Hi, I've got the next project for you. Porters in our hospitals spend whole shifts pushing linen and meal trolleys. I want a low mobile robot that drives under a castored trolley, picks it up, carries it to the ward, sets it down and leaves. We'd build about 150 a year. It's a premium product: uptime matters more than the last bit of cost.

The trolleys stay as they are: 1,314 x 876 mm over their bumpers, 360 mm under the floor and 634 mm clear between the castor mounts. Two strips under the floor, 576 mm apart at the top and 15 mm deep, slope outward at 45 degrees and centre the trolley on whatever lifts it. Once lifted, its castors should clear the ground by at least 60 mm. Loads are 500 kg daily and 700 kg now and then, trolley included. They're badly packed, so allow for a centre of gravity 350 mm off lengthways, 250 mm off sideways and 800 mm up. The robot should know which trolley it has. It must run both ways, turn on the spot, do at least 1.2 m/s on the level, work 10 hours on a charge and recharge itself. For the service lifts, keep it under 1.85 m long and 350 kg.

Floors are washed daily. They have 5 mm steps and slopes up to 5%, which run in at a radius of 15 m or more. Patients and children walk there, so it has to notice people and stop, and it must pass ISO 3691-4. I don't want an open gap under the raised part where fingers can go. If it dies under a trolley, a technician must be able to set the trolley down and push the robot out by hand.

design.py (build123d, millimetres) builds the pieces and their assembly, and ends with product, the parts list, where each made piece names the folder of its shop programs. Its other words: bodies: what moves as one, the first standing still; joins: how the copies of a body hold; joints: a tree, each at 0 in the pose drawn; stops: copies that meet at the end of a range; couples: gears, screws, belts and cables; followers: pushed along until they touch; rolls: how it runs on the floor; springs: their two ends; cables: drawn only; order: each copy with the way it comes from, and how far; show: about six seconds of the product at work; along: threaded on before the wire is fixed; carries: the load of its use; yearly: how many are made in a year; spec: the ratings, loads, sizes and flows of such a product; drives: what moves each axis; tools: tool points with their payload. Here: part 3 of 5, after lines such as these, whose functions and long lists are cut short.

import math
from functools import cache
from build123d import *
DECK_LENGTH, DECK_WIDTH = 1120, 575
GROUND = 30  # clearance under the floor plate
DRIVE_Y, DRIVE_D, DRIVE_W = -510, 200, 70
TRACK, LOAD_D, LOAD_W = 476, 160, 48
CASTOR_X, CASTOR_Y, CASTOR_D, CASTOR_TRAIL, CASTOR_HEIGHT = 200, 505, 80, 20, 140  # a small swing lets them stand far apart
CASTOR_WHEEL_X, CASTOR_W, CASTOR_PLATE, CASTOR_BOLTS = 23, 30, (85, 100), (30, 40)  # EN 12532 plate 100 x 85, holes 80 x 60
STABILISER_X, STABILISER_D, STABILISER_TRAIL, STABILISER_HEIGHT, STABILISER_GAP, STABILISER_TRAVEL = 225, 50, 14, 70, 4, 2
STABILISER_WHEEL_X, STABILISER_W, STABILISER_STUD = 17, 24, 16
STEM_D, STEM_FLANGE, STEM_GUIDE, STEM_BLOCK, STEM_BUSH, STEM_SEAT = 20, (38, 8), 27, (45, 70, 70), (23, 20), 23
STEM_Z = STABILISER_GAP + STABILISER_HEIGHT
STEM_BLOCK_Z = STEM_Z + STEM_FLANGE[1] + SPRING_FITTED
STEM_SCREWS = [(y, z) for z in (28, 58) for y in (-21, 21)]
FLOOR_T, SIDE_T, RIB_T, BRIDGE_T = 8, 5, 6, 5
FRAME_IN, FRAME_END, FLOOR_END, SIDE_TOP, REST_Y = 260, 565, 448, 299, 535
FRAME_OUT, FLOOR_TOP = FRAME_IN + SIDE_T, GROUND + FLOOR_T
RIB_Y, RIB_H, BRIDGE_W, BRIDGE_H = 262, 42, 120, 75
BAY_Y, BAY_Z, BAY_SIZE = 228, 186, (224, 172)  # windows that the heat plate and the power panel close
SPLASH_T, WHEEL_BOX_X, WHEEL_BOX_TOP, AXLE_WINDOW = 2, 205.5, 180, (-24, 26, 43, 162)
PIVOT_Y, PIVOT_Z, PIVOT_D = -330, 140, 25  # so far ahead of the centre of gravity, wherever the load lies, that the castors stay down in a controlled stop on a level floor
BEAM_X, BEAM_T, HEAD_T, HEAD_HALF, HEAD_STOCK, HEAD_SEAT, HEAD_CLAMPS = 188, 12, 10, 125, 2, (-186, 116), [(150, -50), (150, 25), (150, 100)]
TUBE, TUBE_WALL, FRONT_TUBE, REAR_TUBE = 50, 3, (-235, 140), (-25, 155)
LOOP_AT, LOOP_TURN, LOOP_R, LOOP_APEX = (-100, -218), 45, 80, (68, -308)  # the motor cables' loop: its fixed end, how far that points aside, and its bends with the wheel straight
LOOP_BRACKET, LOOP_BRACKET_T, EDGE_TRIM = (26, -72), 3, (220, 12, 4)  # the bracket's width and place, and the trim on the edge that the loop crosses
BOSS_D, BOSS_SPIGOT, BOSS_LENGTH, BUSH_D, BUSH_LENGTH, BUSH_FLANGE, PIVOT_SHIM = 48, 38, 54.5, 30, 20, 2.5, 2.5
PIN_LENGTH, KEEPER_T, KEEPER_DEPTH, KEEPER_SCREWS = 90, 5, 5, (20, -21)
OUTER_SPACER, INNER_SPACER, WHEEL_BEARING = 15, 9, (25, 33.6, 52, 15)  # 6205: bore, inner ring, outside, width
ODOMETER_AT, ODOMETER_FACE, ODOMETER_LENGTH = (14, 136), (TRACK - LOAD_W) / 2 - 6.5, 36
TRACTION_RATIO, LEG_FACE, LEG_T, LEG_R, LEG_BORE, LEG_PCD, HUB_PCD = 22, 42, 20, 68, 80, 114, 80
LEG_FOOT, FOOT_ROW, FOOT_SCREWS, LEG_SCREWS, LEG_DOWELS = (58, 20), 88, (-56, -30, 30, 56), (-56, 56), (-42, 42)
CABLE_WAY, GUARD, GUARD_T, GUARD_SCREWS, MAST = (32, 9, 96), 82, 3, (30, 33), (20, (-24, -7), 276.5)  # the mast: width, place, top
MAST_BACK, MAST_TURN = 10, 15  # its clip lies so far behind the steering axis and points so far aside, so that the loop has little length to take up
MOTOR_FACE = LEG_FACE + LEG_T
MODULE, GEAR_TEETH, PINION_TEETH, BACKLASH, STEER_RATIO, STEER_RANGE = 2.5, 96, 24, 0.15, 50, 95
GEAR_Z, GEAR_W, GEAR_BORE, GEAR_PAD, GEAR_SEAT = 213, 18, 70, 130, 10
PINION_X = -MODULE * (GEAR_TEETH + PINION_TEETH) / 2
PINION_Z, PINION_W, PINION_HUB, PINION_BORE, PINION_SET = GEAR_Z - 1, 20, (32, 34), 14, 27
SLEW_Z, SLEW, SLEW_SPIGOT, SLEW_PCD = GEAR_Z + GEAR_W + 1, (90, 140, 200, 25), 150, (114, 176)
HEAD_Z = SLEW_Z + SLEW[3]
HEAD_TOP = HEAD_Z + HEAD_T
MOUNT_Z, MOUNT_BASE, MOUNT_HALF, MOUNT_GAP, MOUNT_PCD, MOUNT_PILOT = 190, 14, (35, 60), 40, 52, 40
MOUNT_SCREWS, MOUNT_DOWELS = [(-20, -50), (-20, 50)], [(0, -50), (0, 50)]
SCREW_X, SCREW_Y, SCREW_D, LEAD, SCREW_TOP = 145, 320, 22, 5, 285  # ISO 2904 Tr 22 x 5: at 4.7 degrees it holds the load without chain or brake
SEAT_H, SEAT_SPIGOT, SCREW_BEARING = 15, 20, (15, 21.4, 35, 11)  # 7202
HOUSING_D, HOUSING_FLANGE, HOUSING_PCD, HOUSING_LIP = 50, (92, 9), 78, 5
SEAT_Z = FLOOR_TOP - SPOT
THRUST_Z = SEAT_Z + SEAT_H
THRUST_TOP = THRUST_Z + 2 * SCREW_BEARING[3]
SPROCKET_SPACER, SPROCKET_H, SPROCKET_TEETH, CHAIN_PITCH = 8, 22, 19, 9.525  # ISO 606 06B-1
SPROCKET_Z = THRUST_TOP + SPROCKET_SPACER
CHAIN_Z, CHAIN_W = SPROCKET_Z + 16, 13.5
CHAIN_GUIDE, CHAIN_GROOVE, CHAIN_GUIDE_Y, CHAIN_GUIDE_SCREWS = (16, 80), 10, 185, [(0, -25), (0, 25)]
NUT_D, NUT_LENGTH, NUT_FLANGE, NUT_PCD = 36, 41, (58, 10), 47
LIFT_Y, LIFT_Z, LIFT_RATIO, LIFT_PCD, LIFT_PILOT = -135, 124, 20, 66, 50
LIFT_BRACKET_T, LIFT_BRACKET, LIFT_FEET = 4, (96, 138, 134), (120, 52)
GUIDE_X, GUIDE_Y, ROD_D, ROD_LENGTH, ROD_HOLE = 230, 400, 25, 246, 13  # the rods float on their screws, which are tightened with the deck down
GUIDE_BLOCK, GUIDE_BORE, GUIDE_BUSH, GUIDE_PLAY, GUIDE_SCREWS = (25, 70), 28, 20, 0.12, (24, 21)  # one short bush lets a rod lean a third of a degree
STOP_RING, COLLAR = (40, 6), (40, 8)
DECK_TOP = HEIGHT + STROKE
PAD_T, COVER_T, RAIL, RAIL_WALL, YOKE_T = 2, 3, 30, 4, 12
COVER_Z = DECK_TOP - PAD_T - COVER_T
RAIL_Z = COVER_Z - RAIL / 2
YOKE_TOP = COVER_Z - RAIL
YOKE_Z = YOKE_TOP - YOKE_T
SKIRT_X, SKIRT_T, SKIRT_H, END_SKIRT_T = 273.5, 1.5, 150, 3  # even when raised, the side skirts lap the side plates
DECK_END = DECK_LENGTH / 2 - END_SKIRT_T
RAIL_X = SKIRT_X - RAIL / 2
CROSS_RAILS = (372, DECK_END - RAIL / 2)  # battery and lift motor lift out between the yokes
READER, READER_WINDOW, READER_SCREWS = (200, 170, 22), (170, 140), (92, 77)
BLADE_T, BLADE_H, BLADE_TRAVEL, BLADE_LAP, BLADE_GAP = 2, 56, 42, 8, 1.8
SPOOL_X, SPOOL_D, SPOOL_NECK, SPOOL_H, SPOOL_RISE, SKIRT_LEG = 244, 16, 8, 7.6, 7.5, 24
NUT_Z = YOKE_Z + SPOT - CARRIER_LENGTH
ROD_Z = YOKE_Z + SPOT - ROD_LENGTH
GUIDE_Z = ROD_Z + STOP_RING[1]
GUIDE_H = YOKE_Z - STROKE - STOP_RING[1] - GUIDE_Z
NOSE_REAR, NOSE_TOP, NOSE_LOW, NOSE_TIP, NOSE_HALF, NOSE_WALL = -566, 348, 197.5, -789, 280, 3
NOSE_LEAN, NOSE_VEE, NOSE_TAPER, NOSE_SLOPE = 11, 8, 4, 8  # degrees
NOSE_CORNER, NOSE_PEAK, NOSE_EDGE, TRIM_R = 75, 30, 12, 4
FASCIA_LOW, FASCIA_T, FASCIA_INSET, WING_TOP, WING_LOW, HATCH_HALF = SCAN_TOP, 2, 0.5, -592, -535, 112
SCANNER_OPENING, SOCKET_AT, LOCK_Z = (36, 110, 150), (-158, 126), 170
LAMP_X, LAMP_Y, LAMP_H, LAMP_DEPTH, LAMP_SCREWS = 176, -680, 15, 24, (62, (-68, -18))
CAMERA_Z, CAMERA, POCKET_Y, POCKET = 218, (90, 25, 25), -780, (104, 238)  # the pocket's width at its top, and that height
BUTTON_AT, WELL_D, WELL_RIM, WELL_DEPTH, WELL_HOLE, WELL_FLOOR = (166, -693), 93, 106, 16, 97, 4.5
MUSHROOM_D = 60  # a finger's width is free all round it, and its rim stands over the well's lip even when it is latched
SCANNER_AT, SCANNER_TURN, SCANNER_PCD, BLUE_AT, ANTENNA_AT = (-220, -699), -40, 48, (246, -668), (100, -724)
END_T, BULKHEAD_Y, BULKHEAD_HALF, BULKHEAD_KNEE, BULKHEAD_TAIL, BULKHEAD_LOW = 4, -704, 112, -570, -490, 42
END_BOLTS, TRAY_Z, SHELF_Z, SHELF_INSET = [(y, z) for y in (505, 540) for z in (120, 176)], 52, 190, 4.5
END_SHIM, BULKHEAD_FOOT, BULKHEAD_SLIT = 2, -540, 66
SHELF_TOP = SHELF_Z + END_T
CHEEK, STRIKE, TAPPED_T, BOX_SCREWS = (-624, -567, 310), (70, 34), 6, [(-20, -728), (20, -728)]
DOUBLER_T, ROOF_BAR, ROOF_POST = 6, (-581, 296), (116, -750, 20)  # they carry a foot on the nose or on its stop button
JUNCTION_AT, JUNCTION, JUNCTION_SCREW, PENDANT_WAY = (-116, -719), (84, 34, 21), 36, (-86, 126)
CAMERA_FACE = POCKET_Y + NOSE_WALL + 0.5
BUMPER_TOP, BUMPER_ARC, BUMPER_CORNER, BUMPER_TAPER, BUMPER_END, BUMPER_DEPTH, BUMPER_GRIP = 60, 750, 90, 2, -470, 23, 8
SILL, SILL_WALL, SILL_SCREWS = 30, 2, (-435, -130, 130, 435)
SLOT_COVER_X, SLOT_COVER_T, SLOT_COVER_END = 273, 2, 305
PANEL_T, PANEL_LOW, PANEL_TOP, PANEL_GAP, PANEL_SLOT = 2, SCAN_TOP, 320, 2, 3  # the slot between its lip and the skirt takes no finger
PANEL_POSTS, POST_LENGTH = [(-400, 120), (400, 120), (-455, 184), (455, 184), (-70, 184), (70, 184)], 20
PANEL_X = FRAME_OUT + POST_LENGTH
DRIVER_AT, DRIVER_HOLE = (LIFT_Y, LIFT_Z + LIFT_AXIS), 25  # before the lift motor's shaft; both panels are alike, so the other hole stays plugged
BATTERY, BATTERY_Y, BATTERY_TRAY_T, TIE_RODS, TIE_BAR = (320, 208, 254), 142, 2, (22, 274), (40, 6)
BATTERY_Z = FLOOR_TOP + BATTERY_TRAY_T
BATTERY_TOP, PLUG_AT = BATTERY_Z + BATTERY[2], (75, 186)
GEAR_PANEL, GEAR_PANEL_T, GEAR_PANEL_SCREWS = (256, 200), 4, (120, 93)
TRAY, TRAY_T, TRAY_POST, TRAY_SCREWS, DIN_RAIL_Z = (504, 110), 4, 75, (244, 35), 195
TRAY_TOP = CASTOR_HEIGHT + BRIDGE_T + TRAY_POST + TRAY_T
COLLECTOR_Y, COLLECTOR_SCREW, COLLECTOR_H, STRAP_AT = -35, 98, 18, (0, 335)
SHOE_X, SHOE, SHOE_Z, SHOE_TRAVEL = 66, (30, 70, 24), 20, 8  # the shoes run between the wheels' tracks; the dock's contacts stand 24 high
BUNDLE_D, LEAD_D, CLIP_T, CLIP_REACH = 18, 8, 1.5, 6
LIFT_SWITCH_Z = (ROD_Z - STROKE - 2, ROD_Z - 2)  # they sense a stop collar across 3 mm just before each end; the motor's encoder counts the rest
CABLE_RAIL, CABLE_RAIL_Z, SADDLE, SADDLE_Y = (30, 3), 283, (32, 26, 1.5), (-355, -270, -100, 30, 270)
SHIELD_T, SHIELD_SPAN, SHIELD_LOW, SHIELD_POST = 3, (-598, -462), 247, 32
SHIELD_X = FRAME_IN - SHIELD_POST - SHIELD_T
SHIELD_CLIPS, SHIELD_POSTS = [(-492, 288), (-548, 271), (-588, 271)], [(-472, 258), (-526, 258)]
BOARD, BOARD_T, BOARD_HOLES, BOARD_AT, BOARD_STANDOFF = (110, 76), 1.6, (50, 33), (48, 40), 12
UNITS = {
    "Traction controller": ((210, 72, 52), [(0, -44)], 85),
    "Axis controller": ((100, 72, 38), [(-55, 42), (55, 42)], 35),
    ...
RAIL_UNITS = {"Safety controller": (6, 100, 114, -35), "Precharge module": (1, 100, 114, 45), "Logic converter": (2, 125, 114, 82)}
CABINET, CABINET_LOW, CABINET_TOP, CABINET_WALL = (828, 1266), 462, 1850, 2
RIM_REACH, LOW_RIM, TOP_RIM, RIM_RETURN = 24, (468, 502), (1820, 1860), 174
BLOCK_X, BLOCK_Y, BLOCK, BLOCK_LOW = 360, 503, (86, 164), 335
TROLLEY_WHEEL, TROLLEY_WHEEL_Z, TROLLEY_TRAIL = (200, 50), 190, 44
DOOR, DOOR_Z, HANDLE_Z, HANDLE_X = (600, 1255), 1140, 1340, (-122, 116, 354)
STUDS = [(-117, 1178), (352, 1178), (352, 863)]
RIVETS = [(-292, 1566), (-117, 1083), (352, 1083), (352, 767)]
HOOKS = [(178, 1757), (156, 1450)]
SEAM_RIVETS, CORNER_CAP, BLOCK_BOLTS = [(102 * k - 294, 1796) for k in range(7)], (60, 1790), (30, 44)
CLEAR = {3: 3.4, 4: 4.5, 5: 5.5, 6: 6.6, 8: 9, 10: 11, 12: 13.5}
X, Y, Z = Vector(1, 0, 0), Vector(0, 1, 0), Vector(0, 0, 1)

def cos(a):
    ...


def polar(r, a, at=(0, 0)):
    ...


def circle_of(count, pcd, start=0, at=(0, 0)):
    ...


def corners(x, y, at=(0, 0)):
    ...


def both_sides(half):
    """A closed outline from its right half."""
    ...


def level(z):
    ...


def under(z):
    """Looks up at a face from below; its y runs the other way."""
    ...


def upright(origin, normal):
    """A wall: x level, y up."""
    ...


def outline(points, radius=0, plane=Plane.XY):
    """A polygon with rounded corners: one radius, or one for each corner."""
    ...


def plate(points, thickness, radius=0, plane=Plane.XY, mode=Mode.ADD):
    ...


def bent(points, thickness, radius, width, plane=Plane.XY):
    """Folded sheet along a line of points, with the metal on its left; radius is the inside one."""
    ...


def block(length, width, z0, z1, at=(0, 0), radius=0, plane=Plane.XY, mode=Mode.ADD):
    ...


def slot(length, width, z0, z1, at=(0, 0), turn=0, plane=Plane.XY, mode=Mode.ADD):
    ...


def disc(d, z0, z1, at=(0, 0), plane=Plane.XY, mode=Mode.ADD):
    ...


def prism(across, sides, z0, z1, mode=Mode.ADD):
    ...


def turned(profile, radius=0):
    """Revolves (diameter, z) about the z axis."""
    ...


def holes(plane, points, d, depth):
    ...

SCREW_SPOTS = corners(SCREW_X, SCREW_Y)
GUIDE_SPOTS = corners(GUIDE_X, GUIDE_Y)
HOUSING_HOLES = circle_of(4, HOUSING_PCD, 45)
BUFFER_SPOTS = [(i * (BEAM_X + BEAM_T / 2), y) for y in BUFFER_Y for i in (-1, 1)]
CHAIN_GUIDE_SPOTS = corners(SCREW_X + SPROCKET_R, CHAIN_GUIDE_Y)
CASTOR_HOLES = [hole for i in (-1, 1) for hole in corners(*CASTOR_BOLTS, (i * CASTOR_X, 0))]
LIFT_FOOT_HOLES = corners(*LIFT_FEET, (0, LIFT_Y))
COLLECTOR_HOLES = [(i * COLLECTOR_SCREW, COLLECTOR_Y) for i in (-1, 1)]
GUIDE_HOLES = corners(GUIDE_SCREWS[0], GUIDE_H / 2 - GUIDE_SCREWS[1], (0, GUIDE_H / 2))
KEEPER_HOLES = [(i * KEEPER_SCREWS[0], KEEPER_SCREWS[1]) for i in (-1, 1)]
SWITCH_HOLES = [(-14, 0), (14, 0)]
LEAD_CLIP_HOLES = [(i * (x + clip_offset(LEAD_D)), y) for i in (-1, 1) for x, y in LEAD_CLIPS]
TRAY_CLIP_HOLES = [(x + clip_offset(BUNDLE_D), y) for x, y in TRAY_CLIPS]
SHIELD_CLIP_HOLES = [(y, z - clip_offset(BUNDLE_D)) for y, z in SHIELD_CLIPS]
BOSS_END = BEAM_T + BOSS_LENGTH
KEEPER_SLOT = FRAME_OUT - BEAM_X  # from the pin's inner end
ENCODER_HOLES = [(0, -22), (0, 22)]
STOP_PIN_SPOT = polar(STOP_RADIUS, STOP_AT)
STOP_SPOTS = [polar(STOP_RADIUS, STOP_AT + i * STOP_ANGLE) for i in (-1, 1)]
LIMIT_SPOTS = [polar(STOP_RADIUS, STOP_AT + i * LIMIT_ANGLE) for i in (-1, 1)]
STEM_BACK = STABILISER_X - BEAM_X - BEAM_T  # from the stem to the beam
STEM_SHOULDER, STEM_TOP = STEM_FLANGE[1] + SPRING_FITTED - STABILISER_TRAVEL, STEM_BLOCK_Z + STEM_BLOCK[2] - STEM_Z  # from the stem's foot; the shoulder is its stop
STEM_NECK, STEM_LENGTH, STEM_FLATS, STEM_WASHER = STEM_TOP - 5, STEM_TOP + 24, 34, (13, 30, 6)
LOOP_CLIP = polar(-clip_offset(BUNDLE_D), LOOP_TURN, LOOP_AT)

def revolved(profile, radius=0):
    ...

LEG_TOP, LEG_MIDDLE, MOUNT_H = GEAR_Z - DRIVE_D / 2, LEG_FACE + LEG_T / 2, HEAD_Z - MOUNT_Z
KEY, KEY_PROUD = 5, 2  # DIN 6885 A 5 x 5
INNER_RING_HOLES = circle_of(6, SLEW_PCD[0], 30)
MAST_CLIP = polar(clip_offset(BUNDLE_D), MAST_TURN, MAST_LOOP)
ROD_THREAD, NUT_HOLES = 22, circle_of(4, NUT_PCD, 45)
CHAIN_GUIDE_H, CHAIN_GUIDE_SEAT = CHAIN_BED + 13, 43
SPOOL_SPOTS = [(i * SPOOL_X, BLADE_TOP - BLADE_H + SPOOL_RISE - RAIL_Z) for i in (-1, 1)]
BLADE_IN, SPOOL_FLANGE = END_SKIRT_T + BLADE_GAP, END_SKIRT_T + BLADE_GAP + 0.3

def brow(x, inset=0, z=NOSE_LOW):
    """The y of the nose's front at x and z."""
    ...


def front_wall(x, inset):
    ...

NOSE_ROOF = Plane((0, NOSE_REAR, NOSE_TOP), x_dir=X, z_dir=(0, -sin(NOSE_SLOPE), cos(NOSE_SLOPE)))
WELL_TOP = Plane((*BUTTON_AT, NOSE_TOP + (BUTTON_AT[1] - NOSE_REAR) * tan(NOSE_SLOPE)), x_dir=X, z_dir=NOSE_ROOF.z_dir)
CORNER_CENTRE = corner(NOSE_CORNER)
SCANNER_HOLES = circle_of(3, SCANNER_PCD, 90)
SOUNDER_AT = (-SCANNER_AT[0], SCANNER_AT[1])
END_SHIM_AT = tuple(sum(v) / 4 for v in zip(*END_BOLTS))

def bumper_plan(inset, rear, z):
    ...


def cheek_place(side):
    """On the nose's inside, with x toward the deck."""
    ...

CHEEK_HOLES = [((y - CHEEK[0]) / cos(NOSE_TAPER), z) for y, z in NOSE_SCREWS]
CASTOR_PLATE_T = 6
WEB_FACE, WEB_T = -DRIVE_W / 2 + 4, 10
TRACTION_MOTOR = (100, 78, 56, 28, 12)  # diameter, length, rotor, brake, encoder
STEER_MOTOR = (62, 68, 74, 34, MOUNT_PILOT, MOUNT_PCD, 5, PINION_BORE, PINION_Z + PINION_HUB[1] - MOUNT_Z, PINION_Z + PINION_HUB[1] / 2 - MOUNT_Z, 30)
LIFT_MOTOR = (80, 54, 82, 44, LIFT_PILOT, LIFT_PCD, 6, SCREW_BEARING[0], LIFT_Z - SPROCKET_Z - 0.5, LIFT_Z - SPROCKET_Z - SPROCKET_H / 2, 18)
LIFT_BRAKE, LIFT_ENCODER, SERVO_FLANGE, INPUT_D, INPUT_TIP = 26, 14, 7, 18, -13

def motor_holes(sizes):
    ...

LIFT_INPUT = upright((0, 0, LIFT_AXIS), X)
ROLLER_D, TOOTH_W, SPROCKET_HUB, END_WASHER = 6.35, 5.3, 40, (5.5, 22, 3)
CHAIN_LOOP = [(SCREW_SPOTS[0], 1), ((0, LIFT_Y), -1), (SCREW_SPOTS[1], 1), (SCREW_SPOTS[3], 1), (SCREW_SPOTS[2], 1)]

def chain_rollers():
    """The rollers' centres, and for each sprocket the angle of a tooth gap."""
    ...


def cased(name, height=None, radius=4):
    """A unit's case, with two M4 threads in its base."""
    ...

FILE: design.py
@cache
def make_edge_trim():
    """Grips a plate whose edge is at y = 0 and whose underside is at z = 0."""
    length, depth, t = EDGE_TRIM
    with BuildPart() as p:
        plate([(-depth, -t / 2), (t, -t / 2), (t, HEAD_T + t), (-depth, HEAD_T + t), (-depth, HEAD_T - 0.2), (0, HEAD_T), (0, 0), (-depth, 0.2)], length, [1, 4, 7, 3, 0, 0, 0, 0],
              Plane.YZ.offset(-length / 2))
    return p.part


@cache
def make_release_battery():
    with BuildPart() as p:
        cased("Release battery")
    return p.part


@cache
def make_computer():
    with BuildPart() as p:
        length, width, top = cased("Computer")
        block(6, width, top - 12, top, [(12 * k, 0) for k in range(-6, 7)], mode=Mode.SUBTRACT)  # fins
    return p.part


@cache
def make_radio():
    with BuildPart() as p:
        cased("Radio")
    return p.part


@cache
def make_din_rail():
    """EN 60715, 35 x 7.5."""
    (length, width, height), _, pitch = UNITS["DIN rail"]
    with BuildPart() as p:
        bent([(-width / 2, height - 1), (-13.5, height - 1), (-13.5, 0), (13.5, 0), (13.5, height - 1), (width / 2, height - 1)], 1, 0.8, length, Plane.YZ.offset(-length / 2))
        holes(level(1), [(-pitch, 0), (pitch, 0)], CLEAR[4], 1)
    return p.part


@cache
def make_rail_unit(name):
    """Modules of 22.5 that clip on the rail; z = 0 is the rail's top."""
    modules, height, depth, _ = RAIL_UNITS[name]
    length = 22.5 * modules
    with BuildPart() as p:
        block(length, height, -3, depth, radius=2)
        block(length, 35, -1, 0, mode=Mode.SUBTRACT)
        block(length, 34, -3, -1, mode=Mode.SUBTRACT)
        block(length, 16, depth - 12, depth, [(0, i * (height / 2 - 8)) for i in (-1, 1)], mode=Mode.SUBTRACT)  # terminals
        if name == "Safety controller":
            block(1, height - 32, depth - 1, depth, [(22.5 * k - length / 2, 0) for k in range(1, modules)], mode=Mode.SUBTRACT)
    return p.part


SHOE_STUD = FLOOR_TOP + COLLECTOR_H + 12 - SHOE_Z


@cache
def make_charge_collector():
    """Lies on the floor plate; a spring over each shoe presses it down with 30 N."""
    spots = [(i * SHOE_X, 0) for i in (-1, 1)]
    with BuildPart() as p:
        block(2 * SHOE_X + SHOE[0] + 12, SHOE[1] + 12, 0, COLLECTOR_H, radius=4)
        block(2 * COLLECTOR_SCREW + 20, 24, 0, 6, radius=4)
        block(SHOE[0] + 0.4, SHOE[1] + 0.4, 0, SHOE_Z + SHOE[2] + SHOE_TRAVEL - FLOOR_TOP, spots, mode=Mode.SUBTRACT)
        holes(level(COLLECTOR_H), spots, 10.4, COLLECTOR_H)
        holes(level(6), [(i * COLLECTOR_SCREW, 0) for i in (-1, 1)], CLEAR[6], 6)
    return p.part


@cache
def make_charge_shoe():
    """Ramped at both ends up to the floor plate."""
    width, length, height = SHOE
    with BuildPart() as p:
        plate(both_sides([(length / 2 - 18, 0), (length / 2, GROUND + 1 - SHOE_Z), (length / 2, height)]), width, [8, 0, 0, 0, 0, 8], Plane.YZ.offset(-width / 2))
        disc(10, height, SHOE_STUD)
        disc(16, SHOE_STUD - 12, SHOE_STUD - 6)
    return p.part


@cache
def make_earth_strap():
    with BuildPart() as p:
        plate([(-10, 0), (-10, -8), (10, -8), (34, -GROUND), (60, -GROUND), (60, 3 - GROUND), (35, 3 - GROUND), (10, 0)], 22, 0, Plane.YZ.offset(-11))
        holes(level(0), [(0, 0)], 6, 8)
    return p.part


@cache
def make_reader():
    with BuildPart() as p:
        block(*READER[:2], -READER[2], 0, radius=6)
        holes(level(0), corners(*READER_SCREWS), 4, 9)
    return p.part


SCANNER = (84, 42, 86, 40)  # width, back from its axis, body, optics


@cache
def make_scanner_body():
    """Hangs head down; it looks toward -y."""
    width, back, height, _ = SCANNER
    with BuildPart() as p:
        plate([(-width / 2, back), (-width / 2, -width / 2), (width / 2, -width / 2), (width / 2, back)], height, [8, width / 2 - 1, width / 2 - 1, 8], level(-height))
        holes(level(0), SCANNER_HOLES, 5, 10)
        block(26, 20, width / 2 - 3, width, (0, -58), 2, Plane.XZ, Mode.SUBTRACT)  # display
    return p.part


@cache
def make_scanner_window():
    height = SCANNER[3]
    return revolved([(0, 0), (60, 0), (78, 8 - height), (80, 8 - height), (80, 2 - height), (74, -height), (0, -height)])

@cache
def make_camera():
    """It looks along +z."""
    length, height, depth = CAMERA
    with BuildPart() as p:
        slot(length, height, -depth, 0)
        slot(length - 9, height - 9, -1, 0, mode=Mode.SUBTRACT)
        holes(under(-depth), [(-22.5, 0), (22.5, 0)], 3, 6)
    return p.part


@cache
def make_camera_glass():
    length, height, _ = CAMERA
    with BuildPart() as p:
        slot(length - 9, height - 9, -1, -0.2)
        holes(level(-0.2), [(x, 0) for x in (-30, -12, 8, 29)], 9, 0.4)  # lenses
    return p.part


@cache
def make_led_strip():
    r = NOSE_CORNER + 3 - LAMP_DEPTH
    with BuildPart() as p:
        disc(2 * r, -5, 5)
        disc(2 * r - 5, -5, 5, mode=Mode.SUBTRACT)
        plate([(0, 0), polar(2 * r, -80), polar(2 * r, -6)], 10, plane=level(-5), mode=Mode.INTERSECT)
    return p.part


@cache
def make_blue_lamp():
    return revolved([(0, -16), (12, -16), (12, 0), (18, 0), (18, 15), (0, 15)], [0, 0, 0, 0, 8, 0])


@cache
def make_stop_button():
    """For a hole of 22.5, EN 60947-5-1."""
    d = MUSHROOM_D
    return revolved([(0, -14), (22, -14), (22, 0), (30, 0), (30, 16), (d, 18), (d, 28), (d - 16, 32), (20, 34), (0, 34)], [0, 0, 0, 0, 0, 2, 4, 30, 30, 0])


@cache
def make_contact_block():
    with BuildPart() as p:
        block(32, 42, -42, 0, radius=3)
        holes(level(0), [(0, 0)], 22, 14)
    return p.part


@cache
def make_fascia_socket():
    return revolved([(0, -18), (22, -18), (22, 0), (44, 0), (44, 5), (38, 5), (38, 20), (14, 20), (14, 22), (0, 22)], [0, 0, 0, 0, 1, 0, 4, 0, 0, 0])


@cache
def make_hatch_lock():
    with BuildPart() as p:
        turned([(0, -10), (5, -10), (6, -9.5), (6, 0), (24, 0), (24, 2), (20, 5), (16, 5), (16, 1.5), (0, 1.5)])
        prism(5, 3, 1.5, 5)
    return p.part


@cache
def make_switch_box(knobs):
    """Hangs under the shelf, behind the hatch; knobs are (x, diameter)."""
    with BuildPart() as p:
        block(136, 40, -72, 0, radius=4)
        holes(level(0), [(x, 0) for x, _ in BOX_SCREWS], 5, 10)
        for x, d in knobs:
            disc(d, 20, 28, (x, -44), Plane.XZ)
            block(7, d, 28, 38, (x, -44), 2, Plane.XZ)
    return p.part


@cache
def make_sounder():
    with BuildPart() as p:
        turned([(0, 0), (62, 0), (62, -32), (54, -32), (16, -22), (0, -24)])
        holes(level(0), SCANNER_HOLES, 5, 10)
    return p.part


@cache
def make_antenna():
    return revolved([(0, -END_T), (8, -END_T), (8, 0), (22, 0), (22, 16), (14, 20), (11, 80), (0, 80)], [0, 0, 0, 0, 0, 0, 4, 0])


@cache
def make_grommet():
    return revolved([(12, -2), (22, -2), (22, 0), (20, 0), (20, END_T), (22, END_T), (22, END_T + 2), (12, END_T + 2)], [1, 1, 0, 0, 0, 0, 1, 1])


@cache
def make_access_plug():
    """Its groove grips the side panel."""
    d, t = DRIVER_HOLE, PANEL_T
    return revolved([(0, -2), (d + 2, -2), (d + 2, 0), (d, 0), (d, t), (d + 5, t), (d + 5, t + 2), (0, t + 2)], [0, 1, 0, 0, 0, 0, 1, 0])


JUNCTION_PORTS = [(x, y) for y in (-8, 8) for x in (-24, -8, 8, 24)]


@cache
def make_junction_box():
    length, width, height = JUNCTION
    with BuildPart() as p:
        block(length, width, 0, height, radius=4)
        disc(13, height, height + 10, JUNCTION_PORTS)  # M12 plugs
        holes(level(height), [(i * JUNCTION_SCREW, 0) for i in (-1, 1)], CLEAR[4], height)
    return p.part


@cache
def make_post(length):
    """Hexagon spacer M5."""
    with BuildPart() as p:
        prism(10, 6, 0, length)
        disc(5, -SIDE_T, 0)
        holes(level(length), [(0, 0)], 5, 12)
    return p.part


@cache
def make_touch_edge():
    """A rubber switching profile that grips the tray's rim."""
    edge = [e for e in bumper_plan(0, BUMPER_END, 0).edges() if e.center().Y < BUMPER_END - 1]
    path = Wire(edge)
    way = path.tangent_at(0)
    inward = Z.cross(way) if Z.cross(way).X * path.position_at(0).X < 0 else way.cross(Z)
    lip = BUMPER_DEPTH - BUMPER_GRIP
    section = outline([(0, GROUND), (BUMPER_DEPTH, GROUND), (BUMPER_DEPTH, TRAY_Z + 0.2), (lip, TRAY_Z), (lip, TRAY_Z + END_T), (BUMPER_DEPTH, TRAY_Z + END_T - 0.2), (BUMPER_DEPTH, BUMPER_TOP), (0, BUMPER_TOP)],
                      [13, 0, 0, 0, 0, 0, 2, 11], Plane(path.position_at(0), x_dir=inward, z_dir=inward.cross(Z)))
    with BuildPart() as p:
        sweep(section, path)
    return p.part


# ---------------------------------------------------------------- the trolley, which another firm makes
# Its doors and castors are drawn fixed

CABINET_X, CABINET_Y = CABINET[0] / 2, CABINET[1] / 2
DOOR_FACE = CABINET_X - 6


@cache
def make_trolley_cabinet():
    t = CABINET_WALL
    with BuildPart() as p:
        block(*CABINET, CABINET_LOW, CABINET_TOP, radius=4)
        block(CABINET[0] - 20 - t, CABINET[1] - 2 * t, CABINET_LOW + 20, CABINET_TOP - t, (t / 2 - 10, 0), mode=Mode.SUBTRACT)
        block(2 * DOOR[0] + 4, DOOR[1], DOOR_FACE - 10, CABINET_X, (0, DOOR_Z), plane=Plane.YZ, mode=Mode.SUBTRACT)
        block(2 * DOOR[0] - 20, DOOR[1] - 24, CABINET_X - 30, CABINET_X, (0, DOOR_Z), plane=Plane.YZ, mode=Mode.SUBTRACT)
        block(CABINET[0] - 20, CABINET[1] - 90, DECK_TOP, CABINET_LOW)  # floor frame
        for i in (-1, 1):  # the roof is riveted to the end walls
            disc(7, i * CABINET_Y, i * (CABINET_Y + 1.5), SEAM_RIVETS, Plane.XZ)
    return p.part


@cache
def make_trolley_strip():
    """Slippery plastic, ramped at 45 degrees: it centres a trolley that stands 10 aside as the deck rises"""
    x, top = DECK_WIDTH / 2 + 0.3, COVER_Z + COVER_T
    with BuildPart() as p:
        plate([(x, DECK_TOP), (x, top), (x + 13, top - 13), (x + 24, top - 13), (x + 24, DECK_TOP)], 800, 0, Plane.XZ.offset(-400))
    return p.part


@cache
def make_trolley_door():
    with BuildPart() as p:
        block(DOOR[0], DOOR[1] - 4, -10, 6)
        block(DOOR[0] - 90, DOOR[1] - 64, -4, 6, mode=Mode.SUBTRACT)
        block(36, 36, -4, 8, (0, HANDLE_Z - DOOR_Z), 4)  # catches the open door
    return p.part


@cache
def make_trolley_latch():
    with BuildPart() as p:
        block(60, 70, 0, 10, radius=4)
        block(190, 62, 10, 22, (-70, 0), 6)
    return p.part


@cache
def make_trolley_hinge():
    """Runs up the corner beside the door."""
    low, top = LOW_RIM[1] + 6, TOP_RIM[0] - 2
    with BuildPart() as p:
        block(16, 10, low, top, (-8, -5), 3)
        for z in (low, top - 104):
            block(42, 6, z, z + 104, (-21, -3), 2)
            disc(18, z, z + 104, (-6, -9.5))
    return p.part


def trolley_rim(low, top):
    """A bumper round the cabinet."""
    block(CABINET[0] + 2 * RIM_REACH, CABINET[1] + 2 * RIM_REACH, low, top, radius=50)


@cache
def make_trolley_top_rim():
    with BuildPart() as p:
        trolley_rim(*TOP_RIM)
        fillet(p.edges().filter_by(Axis.Z, reverse=True), 11)
        block(*CABINET, *TOP_RIM, radius=4, mode=Mode.SUBTRACT)
    return p.part


@cache
def make_trolley_low_rim():
    """Along one side and round both its corners."""
    x, y, knee = CABINET_X + RIM_REACH, CABINET_Y + RIM_REACH, RIM_RETURN + 70
    with BuildPart() as p:
        half = [(x, y + 6), (knee + 25, y + 6), (knee, CABINET_Y + 14), (RIM_RETURN, CABINET_Y + 14)]
        plate([*half, *((u, -v) for u, v in reversed(half))], LOW_RIM[1] - LOW_RIM[0], [55, 25, 15, 0, 0, 15, 25, 55], level(LOW_RIM[0]))
        fillet(p.edges().filter_by(Axis.Z, reverse=True).filter_by(lambda e: e.center().X > RIM_RETURN + 1), 9)
        block(22, 17, LOW_RIM[0] - 2, LOW_RIM[1] + 2, [(RIM_RETURN + 6, i * (CABINET_Y + 8.5)) for i in (-1, 1)], 3)  # end caps
        block(*CABINET, *LOW_RIM, radius=4, mode=Mode.SUBTRACT)
    return p.part


@cache
def make_trolley_handle():
    a, b, c = HANDLE_X
    with BuildPart() as p:
        bent([(a - 12, 0), (a + 18, 0), (a + 48, 30), (b - 48, 30), (b - 18, 0), (b + 18, 0), (b + 48, 30), (c - 48, 30), (c - 18, 0), (c + 12, 0)], 3, 6, 28, level(-14))
        disc(12, -8, -3, [(x, 0) for x in HANDLE_X], Plane.XZ)
        slot(44, 26, -16, -3, (b, 0), plane=Plane.XZ)  # the clasp between its two bows
    return p.part


@cache
def make_trolley_stud(d):
    return revolved([(0, 0), (d, 0), (d, d / 3), (0, d / 3)], [0, 0, d / 4, 0])


@cache
def make_trolley_hook():
    with BuildPart() as p:
        slot(54, 20, 0, 8)
        disc(12, 8, 16)
    return p.part


@cache
def make_trolley_block():
    with BuildPart() as p:
        block(*BLOCK, BLOCK_LOW, DECK_TOP, radius=4)
        block(BLOCK[0] - 8, BLOCK[1] + 2, BLOCK_LOW + 4, DECK_TOP - 4, mode=Mode.SUBTRACT)
    return p.part


@cache
def make_trolley_block_cap():
    """Plugs an end of a spacer block."""
    with BuildPart() as p:
        block(BLOCK[0] - 8, DECK_TOP - BLOCK_LOW - 8, -10, 3)
        chamfer(p.faces().sort_by(Axis.Z)[-1].edges(), 2)
    return p.part


@cache
def make_trolley_corner_cap():
    """Sits on the end wall under a corner of the top rim."""
    width, low = CORNER_CAP
    with BuildPart() as p:
        block(width, TOP_RIM[0] - low, 0, 5, (0, (low - TOP_RIM[0]) / 2), 3)
    return p.part


@cache
def make_trolley_fork(braked):
    top, w = BLOCK_LOW - 24, TROLLEY_WHEEL[1] / 2 + 4
    with BuildPart() as p:
        block(84, 110, BLOCK_LOW - 5, BLOCK_LOW, radius=8)
        disc(76, top, BLOCK_LOW - 5)
        disc(15, BLOCK_LOW - 11, BLOCK_LOW - 5, corners(*BLOCK_BOLTS))  # bolt heads
        plate([(-44, top), (-44, top - 14), (TROLLEY_TRAIL - 10, TROLLEY_WHEEL_Z - 24), (TROLLEY_TRAIL + 20, TROLLEY_WHEEL_Z - 14), (TROLLEY_TRAIL + 52, top - 26), (TROLLEY_TRAIL + 40, top)],
              2 * w + 8, [0, 0, 14, 14, 10, 0], Plane.YZ.offset(-w - 4))
        block(2 * w, 400, 0, top - 5, mode=Mode.SUBTRACT)
        disc(20, -w - 10, w + 10, (TROLLEY_TRAIL, TROLLEY_WHEEL_Z), Plane.YZ)
        if braked:  # the pedal
            plate([(TROLLEY_TRAIL + 38, top), (TROLLEY_TRAIL + 38, top - 8), (TROLLEY_TRAIL + 92, top - 44), (TROLLEY_TRAIL + 128, top - 48), (TROLLEY_TRAIL + 128, top - 38),
                   (TROLLEY_TRAIL + 96, top - 30)], 2 * w + 2, 0, Plane.YZ.offset(-w - 1))
    return p.part


@cache
def make_trolley_hub():
    w, rim = TROLLEY_WHEEL[1] / 2, TROLLEY_WHEEL[0] - 44
    return revolved([(20, -w), (54, -w), (62, -12), (rim - 22, -12), (rim - 12, -w), (rim, -w), (rim, w), (rim - 12, w), (rim - 22, 12), (62, 12), (54, w), (20, w)])


@cache
def make_trolley_tyre():
    d, w = TROLLEY_WHEEL
    return revolved([(d - 44, -w / 2), (d, -w / 2), (d, w / 2), (d - 44, w / 2)], [0, 14, 14, 0])


# ---------------------------------------------------------------- where each copy lies

SIDES, ENDS = (-1, 1), [Location(), Rot(0, 0, 180)]


def at(points, z=0, on=Location(), flip=False):
    """Places at points on a level of the frame "on"; flipped, they look the other way."""
    return [on * Pos(x, y, z) * Rot(180 * flip, 0, 0) for x, y in points]


def each(frames, points=((0, 0),), z=0, flip=False):
    return [place for frame in frames for place in at(points, z, frame, flip)]


def ends(*places):
    return [end * place for end in ENDS for place in places]


def flanks(x, points):
    """Looking outward from both sides, at (y, z)."""
    return [upright((side * x, y, z), side * X).location for side in SIDES for y, z in points]


def facing(origin, normal):
    return upright(origin, normal).location


STEER, HUB = Pos(0, DRIVE_Y, 0), facing((0, DRIVE_Y, DRIVE_D / 2), X)
PINION, BRIDGE = Pos(PINION_X, DRIVE_Y, 0), Pos(0, CASTOR_Y, CASTOR_HEIGHT)
CASTORS = at([(side * CASTOR_X, 0) for side in SIDES], on=BRIDGE)
CASTOR_WHEELS = [castor * wheel for castor in CASTORS for wheel in flanks(CASTOR_WHEEL_X, [(CASTOR_TRAIL, CASTOR_D / 2 - CASTOR_HEIGHT)])]
STEMS = at([(side * STABILISER_X, DRIVE_Y) for side in SIDES], STEM_Z)
STEM_BLOCKS = [Pos(side * STABILISER_X, DRIVE_Y, STEM_BLOCK_Z) * Rot(0, 0, 90 - 90 * side) for side in SIDES]
STABILISER_WHEELS = [stem * wheel for stem in STEMS for wheel in flanks(STABILISER_WHEEL_X, [(STABILISER_TRAIL, STABILISER_D / 2 - STABILISER_HEIGHT)])]
PINION_TURN = PINION * Rot(0, 0, 180 + 180 / PINION_TEETH)
STEER_FACE, STEER_SHAFT = (PINION * Pos(0, 0, MOUNT_Z) * Rot(0, 0, a) * Rot(0, 180, 0) for a in (0, 180 / PINION_TEETH))
PIVOTS, AXLES = flanks(BEAM_X, [(PIVOT_Y, PIVOT_Z)]), flanks(BEAM_X, [(0, LOAD_D / 2)])
GAPS = dict(zip((c for c, _ in CHAIN_LOOP), chain_rollers()[1]))
SPINDLES = [Pos(*c) * Rot(0, 0, GAPS[c]) for c in SCREW_SPOTS]
LIFT_FACE, LIFT_SHAFT = Pos(0, LIFT_Y, LIFT_Z), Pos(0, LIFT_Y) * Rot(0, 0, GAPS[0, LIFT_Y])
LIFT_MOTOR_PLACE = LIFT_FACE * LIFT_INPUT.location
POSTS, GUIDES = at(SCREW_SPOTS), [Pos(x, y) * Rot(0, 0, 180 * (x < 0)) for x, y in GUIDE_SPOTS]
HEAT_PLATE, POWER_PANEL = (facing((side * FRAME_OUT, BAY_Y, BAY_Z), -side * X) for side in SIDES)
TRAY_PLACE, BOARD_Z = Pos(0, CASTOR_Y, TRAY_TOP), BOARD_STANDOFF - GEAR_PANEL_T
DIN_PLACE, RAIL_TOP = facing((0, CASTOR_Y - BRIDGE_W / 2, DIN_RAIL_Z), -Y), UNITS["DIN rail"][0][2]
BUNDLE_CLIPS = [STEER * Pos(*MAST_CLIP, MAST[2]) * Rot(0, 0, MAST_TURN), Pos(*LOOP_CLIP, MAST[2]) * Rot(0, 0, 180 + LOOP_TURN), *at(TRAY_CLIP_HOLES, on=TRAY_PLACE),
                *(Plane((side * SHIELD_X, y, z), x_dir=-Z, z_dir=-side * X).location for side in SIDES for y, z in SHIELD_CLIP_HOLES)]
FLOOR_CLIPS = [Pos(x, y, FLOOR_TOP) * Rot(0, 0, 180 * (x < 0)) for x, y in LEAD_CLIP_HOLES]
LIFT_SWITCHES = [facing((-FRAME_IN, GUIDE_Y, z), X) for z in LIFT_SWITCH_Z]
SCANNER_PLACE = Pos(*SCANNER_AT, SHELF_Z) * Rot(0, 0, SCANNER_TURN)
CAMERA_PLACE, BOX_PLACE = facing((0, CAMERA_FACE, CAMERA_Z), -Y), Pos(0, BOX_SCREWS[0][1], SHELF_Z)
DECK_ENDS = ends(facing((0, -DECK_END, RAIL_Z), -Y))
SOCKET_PLACE = front_wall(SOCKET_AT[0], FASCIA_INSET).location * Pos(0, SOCKET_AT[1])
LAMPS = [Location(), Pos(0, 0, 2 * SHELF_TOP + LAMP_H) * Rot(0, 180, 0)]
OUTER_BEARING = BEAM_T + OUTER_SPACER + WHEEL_BEARING[3] + INNER_SPACER
WHEEL_BEARINGS = [p for z in (BEAM_T + OUTER_SPACER, OUTER_BEARING) for p in each(AXLES, z=z)]
SCREW_BEARINGS = [p for z in (THRUST_Z + SCREW_BEARING[3], THRUST_Z) for p in each(POSTS, z=z)]
MOTOR_END, LIFT_END = MOTOR_FACE + TRACTION_MOTOR[1], LIFT_MOTOR[1] + LIFT_MOTOR[2]
TROLLEY_LEGS = at(corners(BLOCK_X, BLOCK_Y))
TROLLEY_WHEELS = [leg * facing((0, TROLLEY_TRAIL, TROLLEY_WHEEL_Z), X) for leg in TROLLEY_LEGS]
NOSE_SEATS = ends(*(p for side in SIDES for p in at(CHEEK_HOLES, TAPPED_T + NOSE_WALL if side > 0 else -NOSE_WALL, cheek_place(side), flip=side < 0)))
END_SPOTS = [(i * y, z) for i in SIDES for y, z in END_BOLTS]
CABLE_RAILS = [facing((side * (GUIDE_X - GUIDE_BLOCK[0]), 0, CABLE_RAIL_Z), -side * X) for side in SIDES]
DOWELS = [STEER * Pos(LEG_MIDDLE, y, GEAR_Z - 10) for y in LEG_DOWELS] + at(MOUNT_DOWELS, HEAD_Z - 10, PINION)
HATCH_APEX = brow(0, FASCIA_INSET) + (10 + FASCIA_T) * (1 / cos(NOSE_VEE) - 1)


def on_panel(panel, name):
    return at(UNITS[name][1], on=panel)


def end_walls(points):
    return [facing((x, side * CABINET_Y, z), side * Y) for side in SIDES for x, z in points]


PLACES = {
    "Floor plate": [Pos(0, 0, GROUND)],
    "Side plate": [facing((x, 0, 0), X) for x in (-FRAME_OUT, FRAME_IN)],
    "Floor rib": [facing((0, i * RIB_Y + RIB_T / 2, FLOOR_TOP), -Y) for i in SIDES],
    "Castor bridge": [BRIDGE],
    "Battery tray": [Pos(0, BATTERY_Y, FLOOR_TOP)],
    "Wheel arch": [Pos(x, 0, FLOOR_TOP) for x in (-FRAME_IN, WHEEL_BOX_X)],
    "Wheel wall": [facing((x, 0, 0), X) for x in (-WHEEL_BOX_X, WHEEL_BOX_X - SPLASH_T)],
    "Castor hood": [Location()],
    "Castor weld nut": at(CASTOR_HOLES, BRIDGE_T, BRIDGE),
    "End frame weld nut": each(flanks(FRAME_IN, END_SPOTS), flip=True),
    "Castor plate": CASTORS,
    "Castor fork": CASTORS,
    "Castor hub": CASTOR_WHEELS,
    "Castor tyre": CASTOR_WHEELS,
    "Rocker buffer": at(BUFFER_SPOTS, FLOOR_TOP),
    "Charge collector": [Pos(0, COLLECTOR_Y, FLOOR_TOP)],
    "Charge shoe": at([(i * SHOE_X, COLLECTOR_Y) for i in SIDES], SHOE_Z),
    "Lead clip": FLOOR_CLIPS,
    "Bundle clip": BUNDLE_CLIPS,
    "Antistatic strap": at([STRAP_AT], GROUND),
    "Lift end switch": LIFT_SWITCHES,
    "Rocker beam": [facing((x, 0, 0), X) for x in (-BEAM_X - BEAM_T, BEAM_X)],
    "Rocker tube": [Pos(0, *p) * Rot(0, 0, -90) for p in (FRONT_TUBE, REAR_TUBE)],
    "Head plate": [Pos(0, DRIVE_Y, HEAD_Z)],
    "Loop bracket": [Location()],
    "Edge trim": [Pos(0, DRIVE_Y + HEAD_HALF, HEAD_Z)],
    "Pivot boss": PIVOTS,
    "Inner pivot bush": each(PIVOTS, z=1),
    "Flanged pivot bush": each(PIVOTS, z=BOSS_END - BUSH_LENGTH),
    "Pivot shim": each(PIVOTS, z=BOSS_END + BUSH_FLANGE),
    "Pivot pin": PIVOTS,
    "Keeper plate": each(PIVOTS, z=KEEPER_SLOT),
    "Wheel axle": AXLES,
    "Outer spacer": each(AXLES, z=BEAM_T),
    "Inner spacer": each(AXLES, z=OUTER_BEARING - INNER_SPACER),
    "Wheel bearing inner ring": WHEEL_BEARINGS,
    "Wheel bearing outer ring": WHEEL_BEARINGS,
    "Axle locknut": each(AXLES, z=OUTER_BEARING + WHEEL_BEARING[3]),
    "Load wheel hub": each(AXLES, z=TRACK / 2 - BEAM_X),
    "Load wheel tyre": each(AXLES, z=TRACK / 2 - BEAM_X),
    "Odometer ring": each(AXLES, z=(TRACK - LOAD_W) / 2 - BEAM_X - 5),
    "Odometer sensor": each(flanks(ODOMETER_FACE, [ODOMETER_AT]), flip=True),
    "Odometer nut": each(flanks(BEAM_X, [ODOMETER_AT]), flip=True),
    "Stabiliser block": STEM_BLOCKS,
    "Stabiliser bush": each(STEM_BLOCKS, z=1) + each(STEM_BLOCKS, z=STEM_BLOCK[2] - 1, flip=True),
    "Stabiliser stem": STEMS,
    "Stabiliser spring": each(STEMS, z=STEM_FLANGE[1]),
    "Stabiliser washer": each(STEMS, z=STEM_TOP),
    "Stabiliser nut": each(STEMS, z=STEM_TOP + STEM_WASHER[2]),
    "Stabiliser head": STEMS,
    "Stabiliser fork": STEMS,
    "Stabiliser hub": each(STABILISER_WHEELS, z=-STABILISER_W / 2),
    "Stabiliser tyre": STABILISER_WHEELS,
    "Drive leg": [HUB * Pos(0, 0, LEG_FACE)],
    "Traction gearbox housing": [HUB],
    "Traction gearbox output": [HUB],
    "Traction gearbox input": [HUB],
    "Traction motor stator": [HUB * Pos(0, 0, MOTOR_FACE)],
    "Traction motor rotor": [HUB * Pos(0, 0, MOTOR_FACE)],
    "Traction brake": [HUB * Pos(0, 0, MOTOR_END)],
    "Traction encoder": [HUB * Pos(0, 0, MOTOR_END + TRACTION_MOTOR[3])],
    "Drive wheel rim": [HUB],
    "Drive wheel tyre": [HUB],
    "Steering gear": [STEER * Pos(0, 0, GEAR_Z)],
    "Cable guard": [STEER * Pos(0, 0, GEAR_Z)],
    "Leg dowel": DOWELS[:1],
    "Diamond pin": DOWELS[1::2],
    "Steering stop pin": at([STOP_PIN_SPOT], HEAD_Z - 38, STEER),
    "Steering stop post": at(STOP_SPOTS, HEAD_TOP - 30, STEER),
    "Steering limit switch": at(LIMIT_SPOTS, HEAD_Z - 6.5, STEER),
    "Limit switch nut": at(LIMIT_SPOTS, HEAD_TOP, STEER),
    "Slewing bearing inner ring": [STEER * Pos(0, 0, SLEW_Z)],
    "Slewing bearing outer ring": [STEER * Pos(0, 0, SLEW_Z)],
    "Steering mount": [PINION * Pos(0, 0, MOUNT_Z)],
    "Mount dowel": DOWELS[2:3],
    "Steering gearbox housing": [STEER_FACE],
    "Steering gearbox input": [STEER_FACE],
    "Steering gearbox output": [STEER_SHAFT],
    "Steering motor stator": [STEER_FACE],
    "Steering motor rotor": [STEER_FACE],
    "Pinion key": [PINION_TURN * Pos(PINION_BORE / 2, 0, PINION_Z + PINION_HUB[1] / 2)],
    "Steering pinion": [PINION_TURN * Pos(0, 0, PINION_Z)],
    "Encoder magnet": [PINION * Pos(0, 0, PINION_Z + PINION_HUB[1])],
    "Steering encoder": [PINION * Pos(0, 0, HEAD_TOP)],
    "Lead screw": SPINDLES,
    "Lead nut": each(POSTS, z=NUT_Z),
    "Nut carrier": each(POSTS, z=NUT_Z),
    "Sprocket key": each([*SPINDLES, LIFT_SHAFT], [(SCREW_BEARING[0] / 2, 0)], SPROCKET_Z + SPROCKET_H / 2),
    "Sprocket": each([*SPINDLES, LIFT_SHAFT], z=SPROCKET_Z),
    "Sprocket spacer": each(POSTS, z=THRUST_TOP) + [LIFT_SHAFT * Pos(0, 0, SPROCKET_Z + SPROCKET_H + k * SPROCKET_SPACER) for k in (0, 1)],
    "Sprocket washer": each([LIFT_SHAFT], z=SPROCKET_Z, flip=True),
    "Screw housing": each(POSTS, z=SEAT_Z),
    "Screw bearing inner ring": SCREW_BEARINGS,
    "Screw bearing outer ring": SCREW_BEARINGS,
    "Screw locknut": each(POSTS, z=THRUST_Z, flip=True),
    "Bearing seat": each(POSTS, z=SEAT_Z),
    "Lift bracket": [Pos(0, LIFT_Y, FLOOR_TOP)],
    "Lift bracket washer": at(LIFT_FOOT_HOLES, FLOOR_TOP + LIFT_BRACKET_T),
    "Lift gearbox housing": [LIFT_FACE],
    "Lift gearbox input": [LIFT_MOTOR_PLACE],
    "Lift gearbox output": [LIFT_SHAFT * Pos(0, 0, LIFT_Z)],
    "Lift motor stator": [LIFT_MOTOR_PLACE],
    "Lift motor rotor": [LIFT_MOTOR_PLACE],
    "Lift brake": [LIFT_MOTOR_PLACE * Pos(0, 0, LIFT_END)],
    "Lift encoder": [LIFT_MOTOR_PLACE * Pos(0, 0, LIFT_END + LIFT_BRAKE)],
    "Lift chain": [Pos(0, 0, CHAIN_Z)],
    "Chain guide": at(CHAIN_GUIDE_SPOTS, FLOOR_TOP),
    "Guide block": each(GUIDES, z=GUIDE_Z),
    "Guide bush": each(GUIDES, z=GUIDE_Z + GUIDE_H - 1, flip=True),
    "Guide rod": each(GUIDES, z=ROD_Z),
    "Guide rod washer": each(GUIDES, z=YOKE_TOP),
    "Stop collar": each(GUIDES, z=ROD_Z - COLLAR[1]),
    "Stop ring": each(GUIDES, z=ROD_Z) + each(GUIDES, z=GUIDE_Z + GUIDE_H),
    "Cable rail": CABLE_RAILS,
    "Cable saddle": [rail * Pos(side * -y, 0, CABLE_RAIL[1]) * Rot(0, 0, 90) for side, rail in zip(SIDES, CABLE_RAILS) for y in SADDLE_Y],
    "Cable shield": [facing((x, 0, 0), X) for x in (-SHIELD_X - SHIELD_T, SHIELD_X)],
    "Shield post": flanks(FRAME_IN - SHIELD_POST, SHIELD_POSTS),
    "Deck yoke": ends(Pos(0, -SCREW_Y, YOKE_Z)),
    "Deck rail": ends(Pos(RAIL_X, 0, RAIL_Z)),
    "Cross rail": ends(Pos(0, -CROSS_RAILS[0], RAIL_Z) * Rot(0, 0, 90)),
    "End rail": ends(Pos(0, -CROSS_RAILS[1], RAIL_Z) * Rot(0, 0, -90)),
    "Deck cover": [Pos(0, 0, COVER_Z)],
    "Grip pad": ends(Pos(RAIL_X, 0, COVER_Z + COVER_T)),
    "RFID reader": [Pos(0, 0, COVER_Z)],
    "Reader window": [Pos(0, 0, COVER_Z)],
    "Side skirt": flanks(SKIRT_X, [(0, RAIL_Z)]),
    "End skirt": DECK_ENDS,
    "Drop blade": each(DECK_ENDS, z=BLADE_IN),
    "Blade stud": each(DECK_ENDS, SPOOL_SPOTS, BLADE_IN + BLADE_T, flip=True),
    "Blade washer": each(DECK_ENDS, SPOOL_SPOTS, END_SKIRT_T + 0.1),
    "Blade spool": each(DECK_ENDS, SPOOL_SPOTS, BLADE_IN, flip=True),
    "Spool nut": each(DECK_ENDS, SPOOL_SPOTS, BLADE_IN - SPOOL_H, flip=True),
    "Battery": [Pos(0, BATTERY_Y, BATTERY_Z)],

    "Battery plug": [facing((PLUG_AT[0], BATTERY_Y + BATTERY[1] / 2 + 4, BATTERY_Z + PLUG_AT[1]), Y)],
    "Tie rod": at([(0, y) for y in TIE_RODS], GROUND),
    "Tie bar": [Pos(0, sum(TIE_RODS) / 2, BATTERY_TOP)],
    "Tie rod nut": at([(0, y) for y in TIE_RODS], BATTERY_TOP + TIE_BAR[1]),
    "Heat plate": [HEAT_PLATE],
    "Traction controller": on_panel(HEAT_PLATE, "Traction controller"),
    "Axis controller": on_panel(HEAT_PLATE, "Axis controller"),
    "Power panel": [POWER_PANEL],
    "Contactor": on_panel(POWER_PANEL, "Contactor"),
    "Main fuse": on_panel(POWER_PANEL, "Main fuse"),
    "Logic fuse": on_panel(POWER_PANEL, "Logic fuse"),
    "Board standoff": at(corners(*BOARD_HOLES, BOARD_AT), -GEAR_PANEL_T, POWER_PANEL),
    "Lamp board": at([BOARD_AT], BOARD_Z, POWER_PANEL),
    "Tray post": at(corners(*TRAY_SCREWS), BRIDGE_T, BRIDGE),
    "Electronics tray": [TRAY_PLACE],
    **{name: on_panel(TRAY_PLACE, name) for name in ("Computer", "Radio", "Release battery")},
    "DIN rail": [DIN_PLACE],
    **{name: at([(x, 0)], RAIL_TOP, DIN_PLACE) for name, (*_, x) in RAIL_UNITS.items()},
    "End bulkhead": ENDS,
    "End frame shim": [facing((x, i * END_SHIM_AT[0], END_SHIM_AT[1]), i * X) * Pos(0, 0, -END_SHIM * (x * i < 0)) for i in SIDES for x in (-FRAME_OUT, FRAME_OUT)],
    "Bumper tray": ENDS,
    "Nose shelf": ENDS,
    "Nose cheek": ends(*map(cheek_place, SIDES)),
    "Lock strike": ENDS,
    "Roof bar": ends(facing((0, ROOF_BAR[0] + TAPPED_T, 0), -Y)),
    "Roof post": ends(*(facing((i * ROOF_POST[0] - TAPPED_T / 2, 0, 0), X) for i in SIDES)),
    "Grommet": ends(facing((PENDANT_WAY[0], BULKHEAD_Y, PENDANT_WAY[1]), Y)),
    "Touch edge": ENDS,
    "Safety scanner": ends(SCANNER_PLACE),
    "Scanner window": ends(SCANNER_PLACE * Pos(0, 0, -SCANNER[2])),
    "Sounder": [Pos(*SOUNDER_AT, SHELF_Z) * Rot(0, 0, -SCANNER_TURN)],
    "Manual control box": [BOX_PLACE],
    "Battery isolator": [ENDS[1] * BOX_PLACE],
    "Camera bracket": ENDS,
    "Depth camera": ends(CAMERA_PLACE),
    "Camera window": ends(CAMERA_PLACE),
    "Junction box": ends(Pos(*JUNCTION_AT, SHELF_TOP)),
    "Antenna": ends(Pos(*ANTENNA_AT, SHELF_TOP)),
    "Blue lamp": ends(Pos(*BLUE_AT, TRAY_Z + END_T)),
    "Lamp lens": ends(*LAMPS),
    "LED strip": ends(*(lamp * Pos(*CORNER_CENTRE, SHELF_TOP + LAMP_H / 2) for lamp in LAMPS)),
    "Lamp fascia": ENDS,
    "Scanner fascia": ENDS,
    "Pendant socket": [SOCKET_PLACE],
    "Charge socket": [ENDS[1] * SOCKET_PLACE],
    "Socket nut": each(ends(SOCKET_PLACE), z=-FASCIA_T, flip=True),
    "Service hatch": ENDS,
    "Hatch lock": ends(facing((0, HATCH_APEX, LOCK_Z), -Y)),
    "Nose cover": ENDS,
    "Roof doubler": ends(NOSE_ROOF.offset(-NOSE_WALL - DOUBLER_T).location),
    "Nose sleeve": NOSE_SEATS,
    "Button well": ends(WELL_TOP.location),
    "Emergency stop button": ends(WELL_TOP.location * Pos(0, 0, -WELL_DEPTH)),
    "Stop contact block": ends(WELL_TOP.location * Pos(0, 0, -WELL_DEPTH - WELL_FLOOR)),
    "Sill": ends(Pos(FRAME_OUT + SILL / 2, 0, GROUND + SILL / 2)),
    "Slot cover": ends(facing((SLOT_COVER_X, 0, 0), X)),
    "Panel post": flanks(FRAME_OUT, PANEL_POSTS),
    "Side panel": flanks(PANEL_X, [(0, 0)]),
    "Access plug": each(flanks(PANEL_X, [(0, 0)]), [DRIVER_AT]),
    "Trolley cabinet": [Location()],
    "Trolley centring strip": ENDS,
    "Trolley door": [facing((DOOR_FACE, i * (DOOR[0] / 2 + 1), DOOR_Z), X) for i in SIDES],
    "Trolley latch": [facing((CABINET_X, -32, HANDLE_Z - 72), X)],
    "Trolley hinge": [Pos(CABINET_X, -CABINET_Y), Pos(CABINET_X, CABINET_Y, LOW_RIM[1] + TOP_RIM[0] + 4) * Rot(180, 0, 0)],
    "Trolley top rim": [Location()],
    "Trolley low rim": ENDS,
    "Trolley handle": [Pos(0, -CABINET_Y, HANDLE_Z) * Rot(180, 0, 0), Pos(0, CABINET_Y, HANDLE_Z)],
    "Trolley stud": end_walls(STUDS),
    "Trolley rivet": end_walls(RIVETS),
    "Trolley hook": end_walls(HOOKS),
    "Trolley spacer block": TROLLEY_LEGS,
    "Trolley block cap": [leg * facing((0, i * BLOCK[1] / 2, (BLOCK_LOW + DECK_TOP) / 2), i * Y) for leg in TROLLEY_LEGS for i in SIDES],
    "Trolley corner cap": end_walls([(CORNER_CAP[0] / 2 + 16 - CABINET_X, TOP_RIM[0])]),
    "Trolley braked fork": TROLLEY_LEGS[:2],
    "Trolley fork": TROLLEY_LEGS[2:],
    "Trolley wheel hub": TROLLEY_WHEELS,
    "Trolley tyre": TROLLEY_WHEELS,
}

SCREWS = {
    "Castor screw": ("ISO4762 M8x20", at(CASTOR_HOLES, -CASTOR_PLATE_T, BRIDGE, flip=True)),
    "Collector screw": ("ISO7380 M6x12", at(COLLECTOR_HOLES, FLOOR_TOP + 6)),
    "Clip screw": ("ISO7380 M4x6", each(BUNDLE_CLIPS + FLOOR_CLIPS, z=CLIP_T)),
    "Strap screw": ("ISO4762 M6x16", at([STRAP_AT], FLOOR_TOP)),
    "Lift switch screw": ("ISO7380 M3x10", each(LIFT_SWITCHES, SWITCH_HOLES, 7)),
    "Keeper screw": ("ISO7380 M5x10", each(PIVOTS, KEEPER_HOLES, KEEPER_SLOT + KEEPER_T)),
    "Stabiliser screw": ("ISO4762 M8x35", [block * facing((STEM_SEAT - STEM_BACK, y, z), X) for block in STEM_BLOCKS for y, z in STEM_SCREWS]),
    "Wheel screw": ("ISO4762 M8x20", at(circle_of(6, HUB_PCD), WEB_FACE, HUB, flip=True)),
    "Traction motor screw": ("ISO4762 M6x40", at(circle_of(6, LEG_PCD), MOTOR_FACE + 9, HUB)),
    "Leg screw": ("ISO4762 M8x25", at([(LEG_MIDDLE, y) for y in LEG_SCREWS], GEAR_Z + GEAR_SEAT, STEER)),
    "Foot screw": ("ISO4762 M8x35", at([(FOOT_ROW, y) for y in FOOT_SCREWS], GEAR_Z - LEG_FOOT[1], STEER, flip=True)),
    "Guard screw": ("ISO7380 M4x10", at(corners(*GUARD_SCREWS), GEAR_Z - GUARD_T, STEER, flip=True)),
    "Inner ring screw": ("ISO4762 M8x30", at(INNER_RING_HOLES, HEAD_Z - 10, STEER)),
    "Outer ring screw": ("ISO7380 M10x30", at(circle_of(6, SLEW_PCD[1]), HEAD_TOP, STEER)),
    "Steering motor screw": ("ISO4762 M5x25", at(circle_of(4, MOUNT_PCD, 45), MOUNT_Z + MOUNT_BASE, PINION)),
    "Steering flange screw": ("ISO4762 M5x16", at(motor_holes(STEER_MOTOR), STEER_MOTOR[1] + SERVO_FLANGE, STEER_FACE)),
    "Steering mount screw": ("ISO10642 M8x25", at(MOUNT_SCREWS, HEAD_TOP, PINION)),
    "Pinion set screw": ("ISO4026 M4x6", [PINION_TURN * facing((PINION_BORE / 2 + KEY_PROUD + 6, 0, PINION_Z + PINION_SET), X)]),
    "Encoder screw": ("ISO7380 M4x10", at(ENCODER_HOLES, HEAD_TOP + 4, PINION)),
    "Housing screw": ("ISO4762 M6x16", each(POSTS, HOUSING_HOLES, SEAT_Z + HOUSING_FLANGE[1])),
    "Lead nut screw": ("ISO4762 M6x25", each(POSTS, NUT_HOLES, NUT_Z - NUT_FLANGE[1], flip=True)),
    "Carrier screw": ("ISO4762 M6x25", each(POSTS, NUT_HOLES, YOKE_TOP)),
    "Lift motor screw": ("ISO4762 M6x16", at(circle_of(4, LIFT_PCD, 45), -LIFT_BRACKET_T, LIFT_FACE, flip=True)),
    "Lift flange screw": ("ISO4762 M5x16", at(motor_holes(LIFT_MOTOR), LIFT_MOTOR[1] + SERVO_FLANGE, LIFT_MOTOR_PLACE)),
    "Sprocket screw": ("ISO4762 M5x16", each([LIFT_SHAFT], z=SPROCKET_Z - END_WASHER[2], flip=True)),
    "Chain guide screw": ("ISO4762 M4x50", each(at(CHAIN_GUIDE_SPOTS), CHAIN_GUIDE_SCREWS, FLOOR_TOP + CHAIN_GUIDE_SEAT)),
    "Lift bracket screw": ("ISO4762 M8x16", at(LIFT_FOOT_HOLES, FLOOR_TOP + LIFT_BRACKET_T + 4)),
    "Guide block screw": ("ISO7380 M8x20", flanks(FRAME_OUT, [(i * GUIDE_Y + u, GUIDE_Z + v) for i in SIDES for u, v in GUIDE_HOLES])),
